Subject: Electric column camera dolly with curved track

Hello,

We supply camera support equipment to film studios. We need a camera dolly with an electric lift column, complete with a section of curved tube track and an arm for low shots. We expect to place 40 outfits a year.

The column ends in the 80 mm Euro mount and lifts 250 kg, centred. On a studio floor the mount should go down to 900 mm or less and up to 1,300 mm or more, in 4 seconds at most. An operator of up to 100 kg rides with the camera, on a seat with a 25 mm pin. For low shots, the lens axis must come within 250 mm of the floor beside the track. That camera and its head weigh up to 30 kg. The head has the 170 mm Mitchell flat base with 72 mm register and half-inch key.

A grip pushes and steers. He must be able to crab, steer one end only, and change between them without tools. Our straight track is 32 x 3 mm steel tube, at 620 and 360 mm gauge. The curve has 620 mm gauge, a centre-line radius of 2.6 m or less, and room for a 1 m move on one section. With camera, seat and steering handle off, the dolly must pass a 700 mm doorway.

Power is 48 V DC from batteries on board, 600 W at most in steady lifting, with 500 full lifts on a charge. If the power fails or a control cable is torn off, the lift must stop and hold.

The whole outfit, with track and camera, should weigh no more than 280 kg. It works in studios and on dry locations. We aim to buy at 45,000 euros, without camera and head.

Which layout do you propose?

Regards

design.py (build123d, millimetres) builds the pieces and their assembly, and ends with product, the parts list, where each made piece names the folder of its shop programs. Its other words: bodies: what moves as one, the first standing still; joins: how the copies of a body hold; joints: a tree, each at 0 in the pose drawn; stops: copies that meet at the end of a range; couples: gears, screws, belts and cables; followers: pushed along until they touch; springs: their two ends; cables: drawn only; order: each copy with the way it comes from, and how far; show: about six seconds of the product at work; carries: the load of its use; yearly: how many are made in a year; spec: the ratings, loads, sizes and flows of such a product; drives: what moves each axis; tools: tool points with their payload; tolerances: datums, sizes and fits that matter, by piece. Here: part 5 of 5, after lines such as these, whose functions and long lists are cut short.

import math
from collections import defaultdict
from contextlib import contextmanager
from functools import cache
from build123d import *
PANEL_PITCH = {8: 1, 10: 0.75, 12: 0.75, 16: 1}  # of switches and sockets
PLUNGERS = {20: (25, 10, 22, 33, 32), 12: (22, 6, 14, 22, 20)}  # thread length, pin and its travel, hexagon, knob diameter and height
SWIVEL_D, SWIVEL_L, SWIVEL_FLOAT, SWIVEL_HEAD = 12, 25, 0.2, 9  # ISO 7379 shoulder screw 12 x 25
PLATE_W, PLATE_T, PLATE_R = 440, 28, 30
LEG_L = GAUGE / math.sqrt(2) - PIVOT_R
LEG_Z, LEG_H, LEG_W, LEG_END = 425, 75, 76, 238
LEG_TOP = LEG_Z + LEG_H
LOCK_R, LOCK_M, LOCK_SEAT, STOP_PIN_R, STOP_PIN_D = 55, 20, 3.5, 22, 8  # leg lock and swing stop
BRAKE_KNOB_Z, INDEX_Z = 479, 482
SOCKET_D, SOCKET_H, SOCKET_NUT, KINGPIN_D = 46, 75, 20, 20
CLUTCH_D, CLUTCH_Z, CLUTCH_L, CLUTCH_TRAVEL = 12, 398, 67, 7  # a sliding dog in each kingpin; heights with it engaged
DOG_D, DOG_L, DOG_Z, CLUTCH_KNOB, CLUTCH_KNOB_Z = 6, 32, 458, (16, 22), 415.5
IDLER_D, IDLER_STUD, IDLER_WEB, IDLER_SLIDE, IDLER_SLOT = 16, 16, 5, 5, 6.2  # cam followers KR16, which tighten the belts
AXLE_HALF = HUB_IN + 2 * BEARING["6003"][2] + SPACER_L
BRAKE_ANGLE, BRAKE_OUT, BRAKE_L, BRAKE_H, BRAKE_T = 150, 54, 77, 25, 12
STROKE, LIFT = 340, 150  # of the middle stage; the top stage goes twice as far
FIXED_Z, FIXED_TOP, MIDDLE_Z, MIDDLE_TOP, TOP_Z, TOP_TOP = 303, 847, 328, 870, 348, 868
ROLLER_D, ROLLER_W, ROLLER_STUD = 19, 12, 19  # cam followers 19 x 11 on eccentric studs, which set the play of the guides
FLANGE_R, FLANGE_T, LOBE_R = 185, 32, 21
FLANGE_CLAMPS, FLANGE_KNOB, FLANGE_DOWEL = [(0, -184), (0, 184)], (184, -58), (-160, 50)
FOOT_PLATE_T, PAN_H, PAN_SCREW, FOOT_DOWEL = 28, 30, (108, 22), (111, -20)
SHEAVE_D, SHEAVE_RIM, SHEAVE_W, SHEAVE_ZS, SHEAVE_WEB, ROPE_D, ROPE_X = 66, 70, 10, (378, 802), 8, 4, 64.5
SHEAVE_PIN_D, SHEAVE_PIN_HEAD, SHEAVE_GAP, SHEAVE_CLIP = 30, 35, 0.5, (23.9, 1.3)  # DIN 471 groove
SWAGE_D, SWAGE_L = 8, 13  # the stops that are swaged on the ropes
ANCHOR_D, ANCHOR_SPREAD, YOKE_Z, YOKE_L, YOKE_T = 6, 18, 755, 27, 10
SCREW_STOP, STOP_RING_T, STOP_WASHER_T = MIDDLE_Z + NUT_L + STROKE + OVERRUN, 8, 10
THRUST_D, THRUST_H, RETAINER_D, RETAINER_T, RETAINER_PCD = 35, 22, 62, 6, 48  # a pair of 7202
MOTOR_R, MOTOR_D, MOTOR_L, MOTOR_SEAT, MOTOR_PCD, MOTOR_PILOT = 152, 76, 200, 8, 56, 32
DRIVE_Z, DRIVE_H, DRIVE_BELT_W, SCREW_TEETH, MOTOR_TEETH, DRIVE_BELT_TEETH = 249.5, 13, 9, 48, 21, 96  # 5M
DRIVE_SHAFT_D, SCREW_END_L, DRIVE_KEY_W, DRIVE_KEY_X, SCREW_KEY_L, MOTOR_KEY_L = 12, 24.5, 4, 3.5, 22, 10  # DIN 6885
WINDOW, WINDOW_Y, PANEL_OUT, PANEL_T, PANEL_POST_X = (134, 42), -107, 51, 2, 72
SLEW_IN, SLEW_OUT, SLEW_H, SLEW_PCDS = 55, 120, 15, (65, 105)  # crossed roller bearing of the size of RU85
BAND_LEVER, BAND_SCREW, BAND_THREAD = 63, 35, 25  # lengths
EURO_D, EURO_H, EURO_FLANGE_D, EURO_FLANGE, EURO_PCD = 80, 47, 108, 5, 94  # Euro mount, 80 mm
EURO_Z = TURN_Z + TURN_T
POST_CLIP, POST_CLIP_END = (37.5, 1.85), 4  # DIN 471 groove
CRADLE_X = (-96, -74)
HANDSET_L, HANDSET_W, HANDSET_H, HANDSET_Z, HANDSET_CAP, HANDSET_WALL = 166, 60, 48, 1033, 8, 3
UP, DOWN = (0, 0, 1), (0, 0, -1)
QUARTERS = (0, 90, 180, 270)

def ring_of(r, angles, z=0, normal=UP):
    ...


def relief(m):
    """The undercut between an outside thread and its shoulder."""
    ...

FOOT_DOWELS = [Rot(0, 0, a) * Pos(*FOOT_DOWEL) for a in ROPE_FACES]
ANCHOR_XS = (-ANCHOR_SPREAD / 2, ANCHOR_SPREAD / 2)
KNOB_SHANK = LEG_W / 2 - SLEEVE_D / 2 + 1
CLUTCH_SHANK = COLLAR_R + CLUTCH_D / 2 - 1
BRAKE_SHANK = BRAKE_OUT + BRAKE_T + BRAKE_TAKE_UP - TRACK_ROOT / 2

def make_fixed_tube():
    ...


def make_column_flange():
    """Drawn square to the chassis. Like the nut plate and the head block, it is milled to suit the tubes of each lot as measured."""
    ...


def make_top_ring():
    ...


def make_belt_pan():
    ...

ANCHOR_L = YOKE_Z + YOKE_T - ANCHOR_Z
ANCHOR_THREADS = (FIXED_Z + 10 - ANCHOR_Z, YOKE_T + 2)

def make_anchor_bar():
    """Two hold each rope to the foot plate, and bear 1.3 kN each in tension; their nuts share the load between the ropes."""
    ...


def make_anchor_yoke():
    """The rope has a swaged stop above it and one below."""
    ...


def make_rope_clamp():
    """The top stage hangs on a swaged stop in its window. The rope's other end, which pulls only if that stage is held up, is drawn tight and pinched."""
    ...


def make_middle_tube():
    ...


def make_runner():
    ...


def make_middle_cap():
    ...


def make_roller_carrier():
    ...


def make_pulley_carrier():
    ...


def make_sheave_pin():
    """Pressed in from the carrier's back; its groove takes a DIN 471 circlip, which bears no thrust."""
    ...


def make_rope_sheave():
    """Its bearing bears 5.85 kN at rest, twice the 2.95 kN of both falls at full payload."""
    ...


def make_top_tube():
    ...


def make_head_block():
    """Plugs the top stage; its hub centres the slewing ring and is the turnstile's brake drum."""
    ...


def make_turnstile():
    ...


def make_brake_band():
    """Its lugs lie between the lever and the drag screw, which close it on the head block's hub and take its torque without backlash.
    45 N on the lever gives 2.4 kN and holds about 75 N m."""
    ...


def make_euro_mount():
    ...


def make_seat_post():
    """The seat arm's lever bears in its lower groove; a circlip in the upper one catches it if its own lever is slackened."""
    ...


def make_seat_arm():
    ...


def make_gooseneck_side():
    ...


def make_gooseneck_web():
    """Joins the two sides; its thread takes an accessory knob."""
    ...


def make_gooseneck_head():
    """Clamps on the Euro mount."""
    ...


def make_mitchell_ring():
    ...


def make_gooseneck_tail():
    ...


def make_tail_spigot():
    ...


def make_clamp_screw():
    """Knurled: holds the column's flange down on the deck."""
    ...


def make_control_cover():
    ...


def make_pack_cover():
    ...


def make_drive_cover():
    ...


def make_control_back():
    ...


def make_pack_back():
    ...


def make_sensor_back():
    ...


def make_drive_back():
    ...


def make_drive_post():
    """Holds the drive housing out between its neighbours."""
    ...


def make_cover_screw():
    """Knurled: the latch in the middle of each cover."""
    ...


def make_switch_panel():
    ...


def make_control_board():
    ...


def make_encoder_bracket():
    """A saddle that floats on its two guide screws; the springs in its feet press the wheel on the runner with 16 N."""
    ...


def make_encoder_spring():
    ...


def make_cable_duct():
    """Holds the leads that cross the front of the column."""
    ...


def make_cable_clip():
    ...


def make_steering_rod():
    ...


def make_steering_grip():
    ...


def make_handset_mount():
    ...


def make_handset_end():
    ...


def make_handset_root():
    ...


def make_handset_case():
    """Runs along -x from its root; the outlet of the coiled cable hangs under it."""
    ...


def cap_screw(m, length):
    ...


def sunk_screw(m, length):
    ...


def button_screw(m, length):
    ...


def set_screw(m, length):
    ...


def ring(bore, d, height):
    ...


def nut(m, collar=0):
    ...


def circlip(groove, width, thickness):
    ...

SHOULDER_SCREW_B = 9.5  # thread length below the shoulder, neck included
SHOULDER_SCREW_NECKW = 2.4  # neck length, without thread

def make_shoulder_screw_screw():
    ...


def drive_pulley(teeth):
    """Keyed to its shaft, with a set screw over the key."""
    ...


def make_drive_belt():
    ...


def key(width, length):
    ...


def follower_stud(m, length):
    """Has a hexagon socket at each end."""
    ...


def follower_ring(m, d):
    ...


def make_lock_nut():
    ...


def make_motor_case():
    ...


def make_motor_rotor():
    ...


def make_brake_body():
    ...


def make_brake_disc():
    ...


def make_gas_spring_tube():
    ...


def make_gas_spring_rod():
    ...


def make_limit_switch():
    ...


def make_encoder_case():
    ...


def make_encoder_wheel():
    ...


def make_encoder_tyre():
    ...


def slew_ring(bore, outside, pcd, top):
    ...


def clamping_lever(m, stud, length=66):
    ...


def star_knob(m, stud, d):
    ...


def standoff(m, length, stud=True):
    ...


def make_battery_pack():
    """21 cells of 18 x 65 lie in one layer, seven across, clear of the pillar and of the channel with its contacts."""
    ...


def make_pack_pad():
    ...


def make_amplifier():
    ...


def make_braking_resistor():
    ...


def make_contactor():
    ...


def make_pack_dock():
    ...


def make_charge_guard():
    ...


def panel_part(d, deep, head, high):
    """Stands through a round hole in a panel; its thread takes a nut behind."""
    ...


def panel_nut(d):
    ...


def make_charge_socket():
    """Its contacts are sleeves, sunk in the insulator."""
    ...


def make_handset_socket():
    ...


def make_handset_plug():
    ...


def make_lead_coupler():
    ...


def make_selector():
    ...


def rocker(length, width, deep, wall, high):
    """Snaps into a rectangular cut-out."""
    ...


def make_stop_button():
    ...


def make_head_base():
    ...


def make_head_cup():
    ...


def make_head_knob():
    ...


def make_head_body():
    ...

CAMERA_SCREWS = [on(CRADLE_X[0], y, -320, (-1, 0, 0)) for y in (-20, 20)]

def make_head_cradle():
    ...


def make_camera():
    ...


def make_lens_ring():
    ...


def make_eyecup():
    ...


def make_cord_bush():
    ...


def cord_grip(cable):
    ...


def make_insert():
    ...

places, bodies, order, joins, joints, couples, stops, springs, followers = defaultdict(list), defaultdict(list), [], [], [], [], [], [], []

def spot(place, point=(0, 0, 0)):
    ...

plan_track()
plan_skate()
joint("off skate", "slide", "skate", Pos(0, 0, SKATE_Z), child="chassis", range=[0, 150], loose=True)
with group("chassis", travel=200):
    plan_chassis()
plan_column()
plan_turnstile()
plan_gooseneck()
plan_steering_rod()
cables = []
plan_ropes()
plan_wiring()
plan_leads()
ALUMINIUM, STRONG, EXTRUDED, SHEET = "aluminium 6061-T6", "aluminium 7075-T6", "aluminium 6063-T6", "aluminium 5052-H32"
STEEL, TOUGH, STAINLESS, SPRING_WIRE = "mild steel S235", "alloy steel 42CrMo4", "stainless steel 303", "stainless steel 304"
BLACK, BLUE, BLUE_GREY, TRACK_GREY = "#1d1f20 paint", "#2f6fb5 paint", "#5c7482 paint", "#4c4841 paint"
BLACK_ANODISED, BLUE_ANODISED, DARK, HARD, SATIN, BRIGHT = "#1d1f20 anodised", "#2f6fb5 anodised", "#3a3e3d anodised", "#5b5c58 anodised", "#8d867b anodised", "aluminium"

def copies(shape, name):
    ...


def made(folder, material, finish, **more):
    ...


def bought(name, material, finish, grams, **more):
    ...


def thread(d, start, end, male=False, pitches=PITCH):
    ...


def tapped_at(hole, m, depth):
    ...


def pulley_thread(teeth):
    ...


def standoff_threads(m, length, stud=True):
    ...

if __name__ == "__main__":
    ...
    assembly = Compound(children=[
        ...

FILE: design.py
        *copies(make_lock_nut(), "Lock nut"),  # Lock nut
        *copies(make_motor_case(), "Servo motor"),  # Servo motor
        *copies(make_motor_rotor(), "Servo motor rotor"),  # Servo motor rotor
        *copies(key(DRIVE_KEY_W, MOTOR_KEY_L), "Key 4x4x10"),  # Key 4x4x10
        *copies(make_brake_body(), "Holding brake"),  # Holding brake
        *copies(make_brake_disc(), "Holding brake disc"),  # Holding brake disc
        *copies(cap_screw(4, 25), "Cap screw M4x25"),  # Cap screw M4x25
        *copies(cap_screw(5, 16), "Cap screw M5x16"),  # Cap screw M5x16
        *copies(key(DRIVE_KEY_W, SCREW_KEY_L), "Key 4x4x22"),  # Key 4x4x22
        *copies(drive_pulley(SCREW_TEETH), "Screw pulley"),  # Screw pulley
        *copies(set_screw(4, 6), "Set screw M4x6"),  # Set screw M4x6
        *copies(drive_pulley(MOTOR_TEETH), "Motor pulley"),  # Motor pulley
        *copies(make_drive_belt(), "Drive belt"),  # Drive belt
        *copies(make_gas_spring_rod(), "Gas spring rod"),  # Gas spring rod
        *copies(make_gas_spring_tube(), "Gas spring tube"),  # Gas spring tube
        *copies(make_top_tube(), "Top tube"),  # Top tube
        *copies(make_runner(), "Runner"),  # Runner
        *copies(cap_screw(5, 12), "Cap screw M5x12"),  # Cap screw M5x12
        *copies(make_rope_clamp(), "Rope clamp"),  # Rope clamp
        *copies(ring(ROPE_D, SWAGE_D, SWAGE_L), "Rope stop"),  # Rope stop
        *copies(make_pulley_carrier(), "Pulley carrier"),  # Pulley carrier
        *copies(follower_ring(8, ROLLER_D), "Guide roller"),  # Guide roller
        *copies(follower_stud(8, ROLLER_STUD), "Guide roller stud"),  # Guide roller stud
        *copies(nut(8), "Nut M8"),  # Nut M8
        *copies(make_sheave_pin(), "Sheave pin"),  # Sheave pin
        *copies(make_rope_sheave(), "Rope sheave"),  # Rope sheave
        *copies(circlip(SHEAVE_CLIP[0], 3, 1.2), "Circlip 25"),  # Circlip 25
        *copies(make_anchor_yoke(), "Anchor yoke"),  # Anchor yoke
        *copies(make_anchor_bar(), "Anchor bar"),  # Anchor bar
        *copies(set_screw(6, 8), "Set screw M6x8"),  # Set screw M6x8
        *copies(nut(6, 1.8), "Lock nut M6"),  # Lock nut M6
        *copies(make_roller_carrier(), "Roller carrier"),  # Roller carrier
        *copies(make_middle_tube(), "Middle tube"),  # Middle tube
        *copies(sunk_screw(6, 25), "Countersunk screw M6x25"),  # Countersunk screw M6x25
        *copies(sunk_screw(6, 20), "Countersunk screw M6x20"),  # Countersunk screw M6x20
        *copies(make_fixed_tube(), "Fixed tube"),  # Fixed tube
        *copies(make_column_flange(), "Column flange"),  # Column flange
        *copies(cap_screw(10, 40), "Cap screw M10x40"),  # Cap screw M10x40
        *copies(make_limit_switch(), "Limit switch"),  # Limit switch
        *copies(make_limit_switch(), "Lower limit switch"),  # Lower limit switch
        *copies(cap_screw(8, 35), "Cap screw M8x35"),  # Cap screw M8x35
        *copies(make_belt_pan(), "Belt pan"),  # Belt pan
        *copies(cap_screw(5, 35), "Cap screw M5x35"),  # Cap screw M5x35
        *copies(make_top_ring(), "Top ring"),  # Top ring
        *copies(make_middle_cap(), "Middle cap"),  # Middle cap
        *copies(sunk_screw(5, 25), "Countersunk screw M5x25"),  # Countersunk screw M5x25
        *copies(make_pack_back(), "Pack back plate"),  # Pack back plate
        *copies(standoff(6, 45, False), "Standoff M6x45"),  # Standoff M6x45
        *copies(sunk_screw(6, 16), "Countersunk screw M6x16"),  # Countersunk screw M6x16
        *copies(make_pack_dock(), "Pack dock"),  # Pack dock
        *copies(make_battery_pack(), "Battery pack"),  # Battery pack
        *copies(make_pack_pad(), "Pack pad"),  # Pack pad
        *copies(make_sensor_back(), "Sensor back plate"),  # Sensor back plate
        *copies(make_encoder_bracket(), "Encoder bracket"),  # Encoder bracket
        *copies(make_encoder_case(), "Encoder"),  # Encoder
        *copies(make_encoder_wheel(), "Encoder wheel"),  # Encoder wheel
        *copies(make_encoder_tyre(), "Encoder tyre"),  # Encoder tyre
        *copies(make_encoder_spring(), "Encoder spring"),  # Encoder spring
        *copies(make_shoulder_screw_screw(), "Guide screw"),  # Guide screw
        *copies(set_screw(6, 20), "Set screw M6x20"),  # Set screw M6x20
        *copies(make_drive_post(), "Drive post"),  # Drive post
        *copies(make_drive_back(), "Drive back plate"),  # Drive back plate
        *copies(standoff(6, 50, False), "Standoff M6x50"),  # Standoff M6x50
        *copies(button_screw(5, 8), "Button screw M5x8"),  # Button screw M5x8
        *copies(make_amplifier(), "Servo amplifier"),  # Servo amplifier
        *copies(make_braking_resistor(), "Braking resistor"),  # Braking resistor
        *copies(cap_screw(4, 8), "Cap screw M4x8"),  # Cap screw M4x8
        *copies(make_control_back(), "Control back plate"),  # Control back plate
        *copies(standoff(6, 65, False), "Standoff M6x65"),  # Standoff M6x65
        *copies(standoff(3, 8), "Standoff M3x8"),  # Standoff M3x8
        *copies(make_control_board(), "Control board"),  # Control board
        *copies(button_screw(3, 6), "Button screw M3x6"),  # Button screw M3x6
        *copies(make_contactor(), "Contactor"),  # Contactor
        *copies(make_charge_guard(), "Charge guard"),  # Charge guard
        *copies(standoff(4, 65), "Standoff M4x65"),  # Standoff M4x65
        *copies(standoff(4, 45), "Standoff M4x45"),  # Standoff M4x45
        *copies(make_switch_panel(), "Switch panel"),  # Switch panel
        *copies(rocker(28.5, 22, 24, PANEL_T, 9), "Main switch"),  # Main switch
        *copies(panel_part(10, 20, 14, 5), "Power lamp"),  # Power lamp
        *copies(panel_nut(10), "Panel nut M10"),  # Panel nut M10
        *copies(make_charge_socket(), "Charging socket"),  # Charging socket
        *copies(panel_nut(16), "Panel nut M16"),  # Panel nut M16
        *copies(button_screw(4, 8), "Button screw M4x8"),  # Button screw M4x8
        *copies(make_cable_duct(), "Cable duct"),  # Cable duct
        *copies(button_screw(5, 16), "Button screw M5x16"),  # Button screw M5x16
        *copies(make_cable_clip(), "Cable clip"),  # Cable clip
        *copies(cord_grip(7), "Motor cord grip"),  # Motor cord grip
        *copies(make_control_cover(), "Control cover"),  # Control cover
        *copies(make_selector(), "Selector"),  # Selector
        *copies(make_cover_screw(), "Cover screw"),  # Cover screw
        *copies(make_pack_cover(), "Pack cover"),  # Pack cover
        *copies(make_drive_cover(), "Drive cover"),  # Drive cover
        *copies(make_handset_socket(), "Handset socket"),  # Handset socket
        *copies(make_clamp_screw(), "Clamp screw"),  # Clamp screw
        *copies(star_knob(10, 50, 40), "Star knob M10"),  # Star knob M10
        *copies(make_head_block(), "Head block"),  # Head block
        *copies(make_turnstile(), "Turnstile"),  # Turnstile
        *copies(slew_ring(SLEW_IN, 84, SLEW_PCDS[0], True), "Slewing ring inner"),  # Slewing ring inner
        *copies(slew_ring(84.2, SLEW_OUT, SLEW_PCDS[1], False), "Slewing ring outer"),  # Slewing ring outer
        *copies(cap_screw(5, 20), "Cap screw M5x20"),  # Cap screw M5x20
        *copies(set_screw(8, BAND_SCREW), "Set screw M8x35"),  # Set screw M8x35
        *copies(make_brake_band(), "Brake band"),  # Brake band
        *copies(clamping_lever(8, BAND_LEVER, 78), "Clamping lever M8x63"),  # Clamping lever M8x63
        *copies(make_euro_mount(), "Euro mount"),  # Euro mount
        *copies(make_seat_post(), "Seat post"),  # Seat post
        *copies(make_seat_arm(), "Seat arm"),  # Seat arm
        *copies(clamping_lever(8, 20), "Clamping lever M8x20"),  # Clamping lever M8x20
        *copies(circlip(POST_CLIP[0], 4.4, 1.75), "Circlip 40"),  # Circlip 40
        *copies(make_gooseneck_head(), "Gooseneck head"),  # Gooseneck head
        *copies(make_gooseneck_side(), "Gooseneck side"),  # Gooseneck side
        *copies(make_gooseneck_web(), "Gooseneck web"),  # Gooseneck web
        *copies(make_mitchell_ring(), "Mitchell ring"),  # Mitchell ring
        *copies(make_gooseneck_tail(), "Gooseneck tail"),  # Gooseneck tail
        *copies(make_tail_spigot(), "Tail spigot"),  # Tail spigot
        *copies(cap_screw(10, 30), "Cap screw M10x30"),  # Cap screw M10x30
        *copies(clamping_lever(8, 12), "Clamping lever M8x12"),  # Clamping lever M8x12
        *copies(star_knob(8, 25, 40), "Star knob M8"),  # Star knob M8
        *copies(clamping_lever(10, 25), "Clamping lever M10x25"),  # Clamping lever M10x25
        *copies(make_head_base(), "Head base"),  # Head base
        *copies(make_head_body(), "Head body"),  # Head body
        *copies(make_head_cradle(), "Head cradle"),  # Head cradle
        *copies(make_head_cup(), "Head tie-down cup"),  # Head tie-down cup
        *copies(make_head_knob(), "Head tie-down knob"),  # Head tie-down knob
        *copies(make_camera(), "Camera"),  # Camera
        *copies(make_lens_ring(), "Lens ring"),  # Lens ring
        *copies(make_eyecup(), "Eyecup"),  # Eyecup
        *copies(cap_screw(10, 35), "Cap screw M10x35"),  # Cap screw M10x35
        *copies(make_lead_coupler(), "Lead coupler"),  # Lead coupler
        *copies(make_steering_rod(), "Steering rod"),  # Steering rod
        *copies(make_steering_grip(), "Steering grip"),  # Steering grip
        *copies(make_handset_mount(), "Handset mount"),  # Handset mount
        *copies(cap_screw(6, 25), "Cap screw M6x25"),  # Cap screw M6x25
        *copies(make_handset_case(), "Handset case"),  # Handset case
        *copies(rocker(36, 20, 18, HANDSET_WALL, 12), "Lift rocker"),  # Lift rocker
        *copies(make_cord_bush(), "Cord bush"),  # Cord bush
        *copies(panel_part(12, 18, 14, 2), "Limit key"),  # Limit key
        *copies(panel_nut(12), "Panel nut M12"),  # Panel nut M12
        *copies(make_stop_button(), "Emergency stop"),  # Emergency stop
        *copies(make_insert(), "Insert M3"),  # Insert M3
        *copies(make_handset_root(), "Handset root cap"),  # Handset root cap
        *copies(sunk_screw(3, 12), "Countersunk screw M3x12"),  # Countersunk screw M3x12
        *copies(make_handset_end(), "Handset end cap"),  # Handset end cap
        *copies(clamping_lever(8, 20), "Handset lever"),  # Handset lever
        *copies(make_handset_plug(), "Handset plug"),  # Handset plug
    ])

pieces = {
    "Sleeper": made("sleeper", STEEL, TRACK_GREY),
    "Rail foot": made("rail_foot", STEEL, TRACK_GREY),
    "Inner rail": made("inner_rail", STEEL, TRACK_GREY),
    "Rail pin": made("rail_pin", STEEL, TRACK_GREY),
    "Outer rail": made("outer_rail", STEEL, TRACK_GREY),
    "Track stop": made("track_stop", ALUMINIUM, BLACK_ANODISED),
    "Track stop cap": made("track_stop_cap", ALUMINIUM, BLACK_ANODISED),
    "Skate tray": made("skate_tray", SHEET, BLACK),
    "Skate plate": made("skate_plate", ALUMINIUM, BLACK),
    "Slotted skate plate": made("slotted_skate_plate", ALUMINIUM, BLACK),
    "Skate bar": made("skate_bar", ALUMINIUM, BLACK),
    "Skate fin": made("skate_fin", ALUMINIUM, BLACK),
    "Skate post": made("skate_post", ALUMINIUM, BLACK),
    "Truck beam": made("truck_beam", STRONG, BLACK_ANODISED),
    "Truck block": made("truck_block", ALUMINIUM, BLACK_ANODISED),
    "Swivel collar": made("swivel_collar", "phosphor bronze", "bronze"),
    "Truck pad": made("truck_pad", "acetal (POM)", "black plastic"),
    "Lower plate": made("lower_plate", ALUMINIUM, SATIN),
    "Drum": made("drum", ALUMINIUM, SATIN),
    "Leg floor": made("leg_floor", STRONG, HARD),
    "Kingpin": made("kingpin", TOUGH, "blackened steel", threads=[thread(KINGPIN_D, (0, 0, LEG_TOP + 2), (0, 0, LEG_TOP + SOCKET_NUT), True)]),
    "Clutch rod": made("clutch_rod", STAINLESS, "stainless steel", threads=[thread(5, (-CLUTCH_D / 2, 0, CLUTCH_KNOB_Z), (CLUTCH_D / 2, 0, CLUTCH_KNOB_Z))]),
    "Clutch knob": made("clutch_knob", STAINLESS, "stainless steel", threads=[thread(5, (0, 0, -CLUTCH_SHANK), (0, 0, -relief(5)[1]), True)]),
    "Clutch hub": made("clutch_hub", "phosphor bronze", "bronze"),
    "Index sleeve": made("index_sleeve", TOUGH, "blackened steel"),
    "Pivot shaft": made("pivot_shaft", TOUGH, "blackened steel"),
    "Twin pulley": made("twin_pulley", ALUMINIUM, BRIGHT),
    "Pivot spacer": made("pivot_spacer", STAINLESS, "stainless steel"),
    "Leg": made("leg", ALUMINIUM, BRIGHT, threads=[thread(8, (LEG_L, LEG_W / 2, BRAKE_KNOB_Z - LEG_Z), (LEG_L, 16, BRAKE_KNOB_Z - LEG_Z))]),
    "Corner socket": made("corner_socket", STAINLESS, "stainless steel", threads=[thread(KINGPIN_D, (0, 0, 0), (0, 0, SOCKET_NUT + 1))]),
    "Loop handle": made("loop_handle", ALUMINIUM, BLUE_ANODISED),
    "Steering brake knob": made("steering_brake_knob", STRONG, BLUE_ANODISED, threads=[thread(8, (0, 0, -KNOB_SHANK), (0, 0, -relief(8)[1]), True)]),
    "Pivot ring": made("pivot_ring", "acetal (POM)", "black plastic"),
    "Wheel carrier": made("wheel_carrier", STRONG, DARK),
    "Rear wheel carrier": made("rear_wheel_carrier", STRONG, DARK),
    "Parking shoe": made("parking_shoe", ALUMINIUM, BLUE_ANODISED),
    "Shoe spring": made("shoe_spring", SPRING_WIRE, "stainless steel"),
    "Wheel axle": made("wheel_axle", TOUGH, "blackened steel", threads=[thread(8, (0, 0, s * (AXLE_HALF - 0.3)), (0, 0, s * (AXLE_HALF - 19.3))) for s in (-1, 1)]),
    "Axle spacer": made("axle_spacer", STAINLESS, "stainless steel"),
    "Bogie cheek": made("bogie_cheek", ALUMINIUM, BLACK_ANODISED),
    "Track wheel": made("track_wheel", ALUMINIUM, BRIGHT),
    "Track tread": made("track_tread", "rubber", "#3b3733 plastic"),
    "Track wheel pin": made("track_wheel_pin", STAINLESS, "stainless steel"),
    "Brake bar": made("brake_bar", ALUMINIUM, "#9db7d6 anodised", threads=[thread(8, (0, 0, 0), (0, 0, BRAKE_T))]),
    "Brake screw": made("brake_screw", STRONG, BLUE_ANODISED, threads=[thread(8, (0, 0, -BRAKE_SHANK), (0, 0, -relief(8)[1]), True)]),
    "Wheel hub": made("wheel_hub", ALUMINIUM, DARK),
    "Studio tyre": made("studio_tyre", "rubber", "#b9b29b plastic"),
    "Wheel screw": made("wheel_screw", STAINLESS, "stainless steel", threads=[thread(8, (0, 0, -16), (0, 0, -relief(8)[1]), True)]),
    "Deck": made("deck", ALUMINIUM, SATIN, threads=[thread(10, (*xy, PLATE_T), (*xy, 0)) for xy in FLANGE_CLAMPS]),
    "Pivot cap": made("pivot_cap", ALUMINIUM, BRIGHT),
    "Foot plate": made("foot_plate", ALUMINIUM, BLACK_ANODISED),
    "Bearing retainer": made("bearing_retainer", STAINLESS, "stainless steel"),
    "Nut plate": made("nut_plate", STRONG, BRIGHT),
    "Stop ring": made("stop_ring", "rubber", "black rubber"),
    "Stop washer": made("stop_washer", TOUGH, "blackened steel"),
    "Top tube": made("top_tube", EXTRUDED, HARD),
    "Runner": made("runner", "steel C45", "chrome"),
    "Rope clamp": made("rope_clamp", "steel C45", "blackened steel"),
    "Pulley carrier": made("pulley_carrier", STRONG, BRIGHT),
    "Sheave pin": made("sheave_pin", TOUGH, "blackened steel"),
    "Rope sheave": made("rope_sheave", "steel C45", "blackened steel"),
    "Anchor yoke": made("anchor_yoke", "steel C45", "blackened steel", threads=[thread(ANCHOR_D, (x, 0, 0), (x, 0, YOKE_T)) for x in ANCHOR_XS]),
    "Anchor bar": made("anchor_bar", "steel C45", "zinc steel", threads=[thread(ANCHOR_D, (0, 0, a), (0, 0, b), True) for a, b in ((0, ANCHOR_THREADS[0]), (ANCHOR_L - ANCHOR_THREADS[1], ANCHOR_L))]),
    "Roller carrier": made("roller_carrier", STRONG, BRIGHT),
    "Middle tube": made("middle_tube", EXTRUDED, HARD),
    "Fixed tube": made("fixed_tube", EXTRUDED, BLACK_ANODISED),
    "Column flange": made("column_flange", ALUMINIUM, SATIN),
    "Belt pan": made("belt_pan", ALUMINIUM, BLACK_ANODISED),
    "Top ring": made("top_ring", ALUMINIUM, SATIN),
    "Middle cap": made("middle_cap", ALUMINIUM, SATIN),
    "Pack back plate": made("pack_back", ALUMINIUM, BLACK_ANODISED),
    "Sensor back plate": made("sensor_back", ALUMINIUM, BLACK_ANODISED),
    "Encoder bracket": made("encoder_bracket", ALUMINIUM, BRIGHT),
    "Encoder spring": made("encoder_spring", SPRING_WIRE, "stainless steel"),
    "Drive post": made("drive_post", ALUMINIUM, BLACK_ANODISED),
    "Drive back plate": made("drive_back", ALUMINIUM, BLACK_ANODISED),
    "Control back plate": made("control_back", ALUMINIUM, BLACK_ANODISED),
    "Control board": made("control_board", "FR4", "green"),
    "Switch panel": made("switch_panel", SHEET, BRIGHT),
    "Cable duct": made("cable_duct", ALUMINIUM, BLACK_ANODISED),
    "Cable clip": made("cable_clip", ALUMINIUM, BRIGHT),
    "Control cover": made("control_cover", SHEET, BLUE_GREY),
    "Cover screw": made("cover_screw", STAINLESS, "stainless steel", threads=[thread(6, (0, 0, -12), (0, 0, -relief(6)[1]), True)]),
    "Pack cover": made("pack_cover", SHEET, BLUE_GREY),
    "Drive cover": made("drive_cover", SHEET, BLUE_GREY),
    "Clamp screw": made("clamp_screw", STAINLESS, "stainless steel", threads=[thread(10, (0, 0, -FLANGE_T - 20), (0, 0, 2 - FLANGE_T), True)]),
    "Head block": made("head_block", STRONG, SATIN),
    "Turnstile": made("turnstile", ALUMINIUM, BRIGHT),
    "Brake band": made("brake_band", "phosphor bronze", "bronze"),
    "Euro mount": made("euro_mount", STRONG, BRIGHT),
    "Seat post": made("seat_post", ALUMINIUM, BRIGHT),
    "Seat arm": made("seat_arm", ALUMINIUM, DARK),
    "Gooseneck head": made("gooseneck_head", ALUMINIUM, BLACK),
    "Gooseneck side": made("gooseneck_side", ALUMINIUM, BLACK),
    "Gooseneck web": made("gooseneck_web", ALUMINIUM, BLACK),
    "Mitchell ring": made("mitchell_ring", ALUMINIUM, BLACK),
    "Gooseneck tail": made("gooseneck_tail", ALUMINIUM, "#8d867b paint"),
    "Tail spigot": made("tail_spigot", ALUMINIUM, BRIGHT),
    "Steering rod": made("steering_rod", ALUMINIUM, BRIGHT),
    "Steering grip": made("steering_grip", ALUMINIUM, BRIGHT),
    "Handset mount": made("handset_mount", ALUMINIUM, SATIN),
    "Handset case": made("handset_case", "PA12", "black plastic"),
    "Handset root cap": made("handset_root", ALUMINIUM, BLUE_ANODISED),
    "Handset end cap": made("handset_end", ALUMINIUM, BLUE_ANODISED),
    "Ball nut": bought("ball screw and nut 20 x 5, thread 416 long, 15.2 kN", "bearing steel", "grey steel", 320),
    "Ball screw": bought("ball screw and nut 20 x 5, thread 416 long, 15.2 kN", "bearing steel", "bright steel", 1000, threads=[thread(15, (0, 0, DRIVE_Z + SCREW_END_L), (0, 0, FIXED_Z - THRUST_H), True), thread(6, (0, 0, SCREW_STOP + STOP_RING_T), (0, 0, SCREW_STOP + STOP_RING_T - 14))]),
    "Battery pack": bought("battery pack 24 V 9 Ah lithium-ion, 7S3P, 30 A, in a hard case, with protection board, fuse and thermistor", "plastic", "#2f5d3a plastic", 1500),
    "Bearing 6002 inner": {"bought": "BEARING 6002"},
    "Bearing 6002 outer": {"bought": "BEARING 6002"},
    "Bearing 6003 inner": {"bought": "BEARING 6003"},
    "Bearing 6003 outer": {"bought": "BEARING 6003"},
    "Bearing 6005 inner": {"bought": "BEARING 6005"},
    "Bearing 6005 outer": {"bought": "BEARING 6005"},
    "Bearing 6804 inner": {"bought": "BEARING 6804"},
    "Bearing 6804 outer": {"bought": "BEARING 6804"},
    "Belt idler stud": bought("cam follower KR16, needle rollers, stud M6", "bearing steel", "black steel", 8, threads=[thread(6, (0, 0, -IDLER_STUD), (0, 0, 8 - IDLER_STUD), True)]),
    "Belt idler": bought("cam follower KR16, needle rollers, stud M6", "bearing steel", "bright steel", 10),
    "Braking resistor": bought("braking resistor 10 ohm 50 W, aluminium clad", "aluminium", "gold", 35),
    "Button screw M3x6": {"bought": "ISO7380 M3x6"},
    "Button screw M4x8": {"bought": "ISO7380 M4x8"},
    "Button screw M5x16": {"bought": "ISO7380 M5x16"},
    "Button screw M5x8": {"bought": "ISO7380 M5x8"},
    "Button screw M6x20": {"bought": "ISO7380 M6x20"},
    "Button screw M8x20": {"bought": "ISO7380 M8x20"},
    "Camera power box": bought("camera block battery 24 V 13 Ah", "aluminium", BLACK, 4500, prop=True),
    "Camera": bought("film camera with zoom lens and long eyepiece", "aluminium", BLACK, 14000, threads=[tapped_at(hole * Pos(0, 0, CRADLE_X[0] - CRADLE_X[1]), 10, 16) for hole in CAMERA_SCREWS]),
    "Cap screw M10x30": {"bought": "ISO4762 M10x30"},
    "Cap screw M10x35": {"bought": "ISO4762 M10x35"},
    "Cap screw M10x40": {"bought": "ISO4762 M10x40"},
    "Cap screw M4x16": {"bought": "ISO4762 M4x16"},
    "Cap screw M4x25": {"bought": "ISO4762 M4x25"},
    "Cap screw M4x8": {"bought": "ISO4762 M4x8"},
    "Cap screw M5x12": {"bought": "ISO4762 M5x12"},
    "Cap screw M5x16": {"bought": "ISO4762 M5x16"},
    "Cap screw M5x20": {"bought": "ISO4762 M5x20"},
    "Cap screw M5x35": {"bought": "ISO4762 M5x35"},
    "Cap screw M6x20": {"bought": "ISO4762 M6x20"},
    "Cap screw M6x25": {"bought": "ISO4762 M6x25"},
    "Cap screw M6x35": {"bought": "ISO4762 M6x35"},
    "Cap screw M6x40": {"bought": "ISO4762 M6x40"},
    "Cap screw M8x35": {"bought": "ISO4762 M8x35"},
    "Cap screw M8x45": {"bought": "ISO4762 M8x45"},
    "Charge guard": bought("blocking diode module 100 V 10 A, with resettable fuse 5 A", "plastic", "black plastic", 18),
    "Charging socket": bought("front-mounted charging socket 16 mm, 4 female contacts, touch-proof, 60 V 5 A", "zinc", "black steel", 12, threads=[thread(16, (0, 0, -8), (0, 0, 0), True, PANEL_PITCH)]),
    "Circlip 25": bought("shaft circlip DIN 471 25 x 1.2", "spring steel", "blackened steel", 1.9, flexible=True),
    "Circlip 40": bought("shaft circlip DIN 471 40 x 1.75", "spring steel", "blackened steel", 6, flexible=True),
    "Clamping lever M10x25": bought("flat clamping lever M10 x 25, lever 66 mm, zinc, brass tip", "zinc", BLACK, 72, threads=[thread(10, (0, 0, -25), (0, 0, 0), True)]),
    "Clamping lever M8x12": bought("flat clamping lever M8 x 12, lever 66 mm, zinc, brass tip", "zinc", BLACK, 72, threads=[thread(8, (0, 0, -12), (0, 0, 0), True)]),
    "Clamping lever M8x20": bought("flat clamping lever M8 x 20, lever 66 mm, zinc, brass tip", "zinc", BLACK, 72, threads=[thread(8, (0, 0, -20), (0, 0, 0), True)]),
    "Clamping lever M8x63": bought("adjustable flat clamping lever M8 x 63, lever 78 mm, zinc", "zinc", BLACK, 105, threads=[thread(8, (0, 0, -BAND_LEVER), (0, 0, 0), True)]),
    "Contactor": bought("DC contactor 60 V 30 A, coil 24 V 3 W", "plastic", "black plastic", 140),
    "Cord bush": bought("strain relief bushing, hole 10, wall 3, round cord 4.5", "PA6", "black plastic", 0.9),
    "Countersunk screw M3x12": {"bought": "ISO10642 M3x12"},
    "Countersunk screw M5x16": {"bought": "ISO10642 M5x16"},
    "Countersunk screw M5x25": {"bought": "ISO10642 M5x25"},
    "Countersunk screw M6x16": {"bought": "ISO10642 M6x16"},
    "Countersunk screw M6x20": {"bought": "ISO10642 M6x20"},
    "Countersunk screw M6x25": {"bought": "ISO10642 M6x25"},
    "Countersunk screw M8x25": {"bought": "ISO10642 M8x25"},
    "Countersunk screw M8x30": {"bought": "ISO10642 M8x30"},
    "Dowel 6x32": {"bought": "ISO2338 6x32"},
    "Dowel 8x24": {"bought": "ISO2338 8x24"},
    "Dowel 8x40": {"bought": "ISO2338 8x40"},
    "Dowel 8x70": {"bought": "ISO2338 8x70"},
    "Drive belt": bought("timing belt round-tooth 5 mm, carbon cords, 9 wide, endless, 480 long, 96 teeth", "rubber", "black rubber", 14, flexible=True),
    "Emergency stop": bought("lit emergency stop switch 16 mm, short body, 24 V 3 A, 2 NC", "plastic", "#d0342c plastic", 24, threads=[thread(16, (0, 0, -8), (0, 0, 0), True, PANEL_PITCH)]),
    "Encoder tyre": {"bought": "ORING 66x3"},
    "Encoder wheel": bought("absolute multi-turn encoder 22 mm, 5 V, SSI, 4096 steps, with measuring wheel", "aluminium", "aluminium", 70),
    "Encoder": bought("absolute multi-turn encoder 22 mm, 5 V, SSI, 4096 steps, with measuring wheel", "aluminium", BLACK, 30),
    "Eyecup": bought("eyecup with chamois cover", "foam", "#efe3b0 plastic", 20),
    "Flanged bush": bought("flanged composite bush 15 x 17 x 12, flange 23", "mild steel strip with sintered bronze and PTFE lining", "tin-plated steel", 6),
    "Gas spring rod": bought("gas spring 10/22, stroke 425, 700 N, M8 stud and M6 tapped end", "steel C35", "chrome", 290, threads=[thread(8, (0, 0, -10), (0, 0, 0), True)]),
    "Gas spring tube": bought("gas spring 10/22, stroke 425, 700 N, M8 stud and M6 tapped end", "mild steel S235", "black paint", 400, threads=[thread(6, (0, 0, 0), (0, 0, -11))]),
    "Guide roller stud": bought("cam follower 19 x 11, needle rollers, eccentric stud M8 cut to 19", "bearing steel", "black steel", 15, threads=[thread(8, (0, 0, -ROLLER_STUD), (0, 0, 9 - ROLLER_STUD), True)]),
    "Guide roller": bought("cam follower 19 x 11, needle rollers, eccentric stud M8 cut to 19", "bearing steel", "bright steel", 14),

    "Guide screw": bought("shoulder screw 6 x 20, M5, ISO 7379, 12.9", "alloy steel 12.9", "blackened steel", 8.2, threads=[thread(5, (0, 0, -SHOULDER_SCREW_B), (0, 0, -SHOULDER_SCREW_NECKW), True)]),
    "Handset lever": bought("flat clamping lever M8 x 20, lever 66 mm, zinc, brass tip", "zinc", BLUE, 70, threads=[thread(8, (0, 0, -20), (0, 0, 0), True)]),
    "Handset plug": bought("circular cable plug 16 mm, 7 pins, keyed, with screwed ring and cable clamp, 5 A", "zinc", "nickel", 23, threads=[thread(16, (0, 0, 0), (0, 0, 7), False, PANEL_PITCH)]),
    "Handset socket": bought("circular panel socket 16 mm, 7 female contacts, keyed, 5 A", "zinc", "nickel", 13, threads=[thread(16, (0, 0, a), (0, 0, a + 8), True, PANEL_PITCH) for a in (-8, 2)]),
    "Head base": bought("fluid camera head, Mitchell base, with pan and tilt brakes", "aluminium", BLACK, 1300, threads=[thread(12, (0, 0, 120), (0, 0, 160), True)]),
    "Head body": bought("fluid camera head, Mitchell base, with pan and tilt brakes", "aluminium", BLACK, 7000),
    "Head cradle": bought("fluid camera head, Mitchell base, with pan and tilt brakes", "aluminium", BLACK, 1300),
    "Head tie-down cup": bought("Mitchell tie-down cup 170, ribbed", "aluminium", "#4a524e paint", 650),
    "Head tie-down knob": bought("tie-down knob 62, M12 bush", "aluminium", BLACK, 200, threads=[thread(12, (0, 0, 0), (0, 0, 40))]),
    "Heavy washer M6": bought("heavy washer DIN 7349 6.4 x 17 x 3", "steel", "zinc steel", 4.6),
    "Holding brake disc": bought("flat spring-applied brake 96 x 18, 8 N m, 24 V 20 W, hub bored 12 with keyway", "steel", "black steel", 90),
    "Holding brake": bought("flat spring-applied brake 96 x 18, 8 N m, 24 V 20 W, hub bored 12 with keyway", "mild steel S235", "zinc steel", 620),
    "Index plunger body": bought("sprung index plunger M12x1.5 x 22, pin 6, blue knob, stays back when turned", "zinc steel", "zinc steel", 18, threads=[thread(12, (0, 0, -22), (0, 0, 0), True)]),
    "Index plunger knob": bought("sprung index plunger M12x1.5 x 22, pin 6, blue knob, stays back when turned", "steel", BLUE, 20),
    "Insert M3": {"bought": "INSERT M3x5"},
    "Key 4x4x10": bought("feather key 4 x 4 x 10, round ends", "steel C45", "bright steel", 1.2),
    "Key 4x4x22": bought("feather key 4 x 4 x 22, round ends", "steel C45", "bright steel", 2.7),
    "Key 6x6x20": bought("feather key 6 x 6 x 20, round ends", "steel C45", "bright steel", 5.3),
    "Kingpin pulley": bought("timing pulley 5M, 30 teeth, 12 mm belt, no hub, bored to 34", "steel C45", "blackened steel", 90),
    "Lead coupler": bought("in-line XLR plug and socket, 4 pins, 24 V 10 A", "zinc", "#4f9a4a plastic", 60),
    "Leg belt": bought("timing belt round-tooth 5 mm, carbon cords, 12 wide, endless, 535 long, 107 teeth", "rubber", "black rubber", 20, flexible=True),
    "Leg lock body": bought("sprung index plunger M20x1.5 x 25, pin 10, black knob", "zinc steel", "zinc steel", 55, threads=[thread(LOCK_M, (0, 0, -PLUNGERS[LOCK_M][0]), (0, 0, 0), True)]),
    "Leg lock pin": bought("sprung index plunger M20x1.5 x 25, pin 10, black knob", "steel", "black plastic", 56),
    "Lens ring": bought("lens ring light 216, bore 138", "plastic", "#8f8c74 plastic", 350),
    "Lift rocker": bought("proportional rocker, Hall effect, 5 V, spring centred", "plastic", "#2f6fb5 plastic", 25),
    "Limit key": bought("sealed key switch M12, short body, momentary, 24 V 0.5 A", "stainless steel 304", "stainless steel", 6, threads=[thread(12, (0, 0, -8), (0, 0, 0), True, PANEL_PITCH)]),
    "Limit switch": bought("inductive limit switch M8x1 x 22, range 4 mm, 24 V, PNP, normally open", "brass", "nickel", 12, threads=[thread(8, (0, 0, -22), (0, 0, 0), True, PANEL_PITCH)]),
    "Lower limit switch": bought("inductive limit switch M8x1 x 22, range 4 mm, 24 V, PNP, normally closed", "brass", "nickel", 12, threads=[thread(8, (0, 0, -22), (0, 0, 0), True, PANEL_PITCH)]),
    "Lock nut M6": {"bought": "ISO7040 M6"},
    "Lock nut": bought("bearing lock nut KM2, M15x1, self-locking", "steel", "blackened steel", 10, threads=[thread(15, (0, 0, 0), (0, 0, 5))]),
    "Main switch": bought("lit rocker switch and circuit breaker, 2-pole, 15 A, 60 V DC", "plastic", "#d0342c plastic", 22),
    "Motor cord grip": bought("cord grip, P-clip for a 7 mm cable", "PA6", "black plastic", 1.2),
    "Motor pulley": bought("timing pulley 5M, 21 teeth, 9 mm belt, no hub, bore 12, keyway", "steel C45", "blackened steel", 65, threads=[pulley_thread(MOTOR_TEETH)]),
    "Nut M6": {"bought": "ISO4032 M6"},
    "Nut M8": {"bought": "ISO4032 M8"},
    "Pack dock": bought("battery dock strip, 4 sprung blade contacts, 60 V 30 A", "plastic", "black plastic", 22),
    "Pack pad": bought("self-adhesive foam pad 100 x 20 x 6", "foam", "black rubber", 1.5),
    "Panel nut M10": bought("panel nut M10x0.75, 13 across flats, 2.5 high", "brass", "nickel", 1.5, threads=[thread(10, (0, 0, 0), (0, 0, 2.5), False, PANEL_PITCH)]),
    "Panel nut M12": bought("panel nut M12x0.75, 15 across flats, 2.5 high", "brass", "nickel", 1.7, threads=[thread(12, (0, 0, 0), (0, 0, 2.5), False, PANEL_PITCH)]),
    "Panel nut M16": bought("panel nut M16x1, 19 across flats, 2.5 high", "brass", "nickel", 2.4, threads=[thread(16, (0, 0, 0), (0, 0, 2.5), False, PANEL_PITCH)]),
    "Parking knob": bought("star knob 40, M8x50 stud, DIN 6336", "plastic", "black plastic", 38, threads=[thread(8, (0, 0, -50), (0, 0, 0), True)]),
    "Power lamp": bought("pilot lamp 10 mm, amber LED, 24 V", "plastic", "#e08a2a plastic", 6, threads=[thread(10, (0, 0, -8), (0, 0, 0), True, PANEL_PITCH)]),
    "Ring belt": bought("timing belt round-tooth 5 mm, carbon cords, 12 wide, endless, 1555 long, 311 teeth", "rubber", "black rubber", 58, flexible=True),
    "Rope stop": bought("swaged steel stop 8 x 13 for 4 mm steel rope, EN 13411-8, holds 13.5 kN", "stainless steel 304", "stainless steel", 3.9),
    "Rubber buffer": bought("buffer 25 x 25, polyurethane rubber 90 Shore A, one stud M6", "rubber", "black rubber", 22, threads=[thread(6, (0, 0, -10), (0, 0, 0), True)]),
    "Screw pulley": bought("timing pulley 5M, 48 teeth, 9 mm belt, no hub, bore 12, keyway", "aluminium", BRIGHT, 150, threads=[pulley_thread(SCREW_TEETH)]),
    "Selector": bought("rotary selector 10 mm, 4 positions, 5 V, with knob", "aluminium", "aluminium", 28, threads=[thread(10, (0, 0, -8), (0, 0, 0), True, PANEL_PITCH)]),
    "Servo amplifier": bought("four-quadrant servo amplifier 20 to 60 V, 15 A, 30 A peak, with shunt regulator and inhibit inputs", "aluminium", "#1f3f7a paint", 300),
    "Servo motor rotor": bought("DC servo motor 48 V 12 A, 1.4 N m, 3100 rpm, with tachometer", "steel", "bright steel", 1600),
    "Servo motor": bought("DC servo motor 48 V 12 A, 1.4 N m, 3100 rpm, with tachometer", "steel", BLACK, 3100, threads=[tapped_at(hole, 5, 10) for hole in ring_of(MOTOR_PCD / 2, QUARTERS, 0, DOWN)]),
    "Set screw M4x6": {"bought": "ISO4026 M4x6"},
    "Set screw M6x8": {"bought": "ISO4026 M6x8"},
    "Set screw M6x20": {"bought": "ISO4026 M6x20"},
    "Set screw M8x35": {"bought": "ISO4026 M8x35"},
    "Shim ring": bought("shim ring DIN 988 15 x 20 x 1", "spring steel", "bright steel", 1),
    "Shoulder screw": bought("shoulder screw 12 x 25, M10, ISO 7379, 12.9", "alloy steel", "black steel", 44, threads=[thread(10, (0, 0, -SWIVEL_L - 16), (0, 0, -SWIVEL_L - 3), True)]),
    "Skate wheel core": bought("skate wheel 60 x 36, polyurethane, with two 608 bearings and spacer", "steel", "bright steel", 28),
    "Skate wheel": bought("skate wheel 60 x 36, polyurethane, with two 608 bearings and spacer", "polyurethane", "#27454a plastic", 120),
    "Slewing ring inner": bought("crossed roller slewing ring 55 x 120 x 15, both rings counterbored to order, static 29.5 kN", "bearing steel", "bright steel", 340),
    "Slewing ring outer": bought("crossed roller slewing ring 55 x 120 x 15, both rings counterbored to order, static 29.5 kN", "bearing steel", "bright steel", 660),
    "Spring pin 8x50": bought("slotted spring pin ISO 8752 8 x 50, heavy duty, 42.76 kN", "spring steel", "oiled spring steel", 11),
    "Standoff M3x8": bought("hexagon standoff M3 x 8, male-female, brass", "brass", "nickel", 2, threads=standoff_threads(3, 8)),
    "Standoff M4x45": bought("hexagon standoff M4 x 45, male-female, brass", "brass", "nickel", 14, threads=standoff_threads(4, 45)),
    "Standoff M4x65": bought("hexagon standoff M4 x 65, male-female, brass", "brass", "nickel", 21, threads=standoff_threads(4, 65)),
    "Standoff M6x45": bought("hexagon standoff M6 x 45, female-female, brass", "brass", "nickel", 28, threads=standoff_threads(6, 45, False)),
    "Standoff M6x50": bought("hexagon standoff M6 x 50, female-female, brass", "brass", "nickel", 32, threads=standoff_threads(6, 50, False)),
    "Standoff M6x65": bought("hexagon standoff M6 x 65, female-female, brass", "brass", "nickel", 43, threads=standoff_threads(6, 65, False)),
    "Star knob M10": bought("star knob 40, M10x50 stud, DIN 6336", "plastic", "black plastic", 52, threads=[thread(10, (0, 0, -50), (0, 0, 0), True)]),
    "Star knob M8": bought("star knob 40, M8x25 stud, DIN 6336", "plastic", "black plastic", 28, threads=[thread(8, (0, 0, -25), (0, 0, 0), True)]),
    "Thrust bearing inner": bought("angular contact ball bearings 7202, matched pair", "bearing steel", "bright steel", 30),
    "Thrust bearing outer": bought("angular contact ball bearings 7202, matched pair", "bearing steel", "bright steel", 60),
    "Washer M6": {"bought": "ISO7089 M6"},
}


def dowel_places(z):
    return {"features": [{"at": spot(at, (0, 0, z)), "size": "H7", "position": 0.03} for at in FOOT_DOWELS]}


product = {
    "name": "Electric column camera dolly on skates and curved track",
    "yearly": 40,
    "pieces": pieces,
    "bodies": bodies,
    "joins": joins,
    "joints": joints,
    "couples": couples,
    "stops": stops,
    "springs": springs,
    "followers": followers,
    # 1.4 N m x 48 / 21 x 2 pi x 0.85 / 5 mm; the peak is the amplifier's current limit, set at 23 A. The gas springs add 2800 N, which leaves the screw 3360 N with
    # the full payload: 1.38 N m and 11.8 A, for any length of move; 110 mm/s is 3020 rpm. At rest the brake holds the screw itself, with 8 N m against 2.7.
    "drives": [{"joint": "lift", "by": ["Servo motor-1", "Servo motor rotor-1"], "rated": 3400, "peak": 6500, "speed": 110, "brake": True}],
    "tools": [{"on": "Euro mount-1", "at": [0, 0, EURO_Z + EURO_H + 2 * LIFT], "payload_kg": 250}],
    "tolerances": {"Foot plate": dowel_places(FOOT_PLATE_T / 2), "Fixed tube": dowel_places(7)},
    "cables": cables,
    "order": order,
    "show": [{"move": {"travel.turn": -16, "lift": 190}, "seconds": 2.2}, {"move": {"turnstile": -40, "pan": 30, "tilt": 20}, "seconds": 1.5},
             {"move": {"travel.turn": 3, "turnstile": 0, "pan": 0, "tilt": 0}, "seconds": 1.8}, {"move": {"travel.turn": 0, "lift": 0}, "seconds": 1.5}],
    "carries": [{"on": ["Euro mount-1"], "newtons": 2450}],
    "spec": {"grams": 240000, "volts": 48, "watts": 600},
}
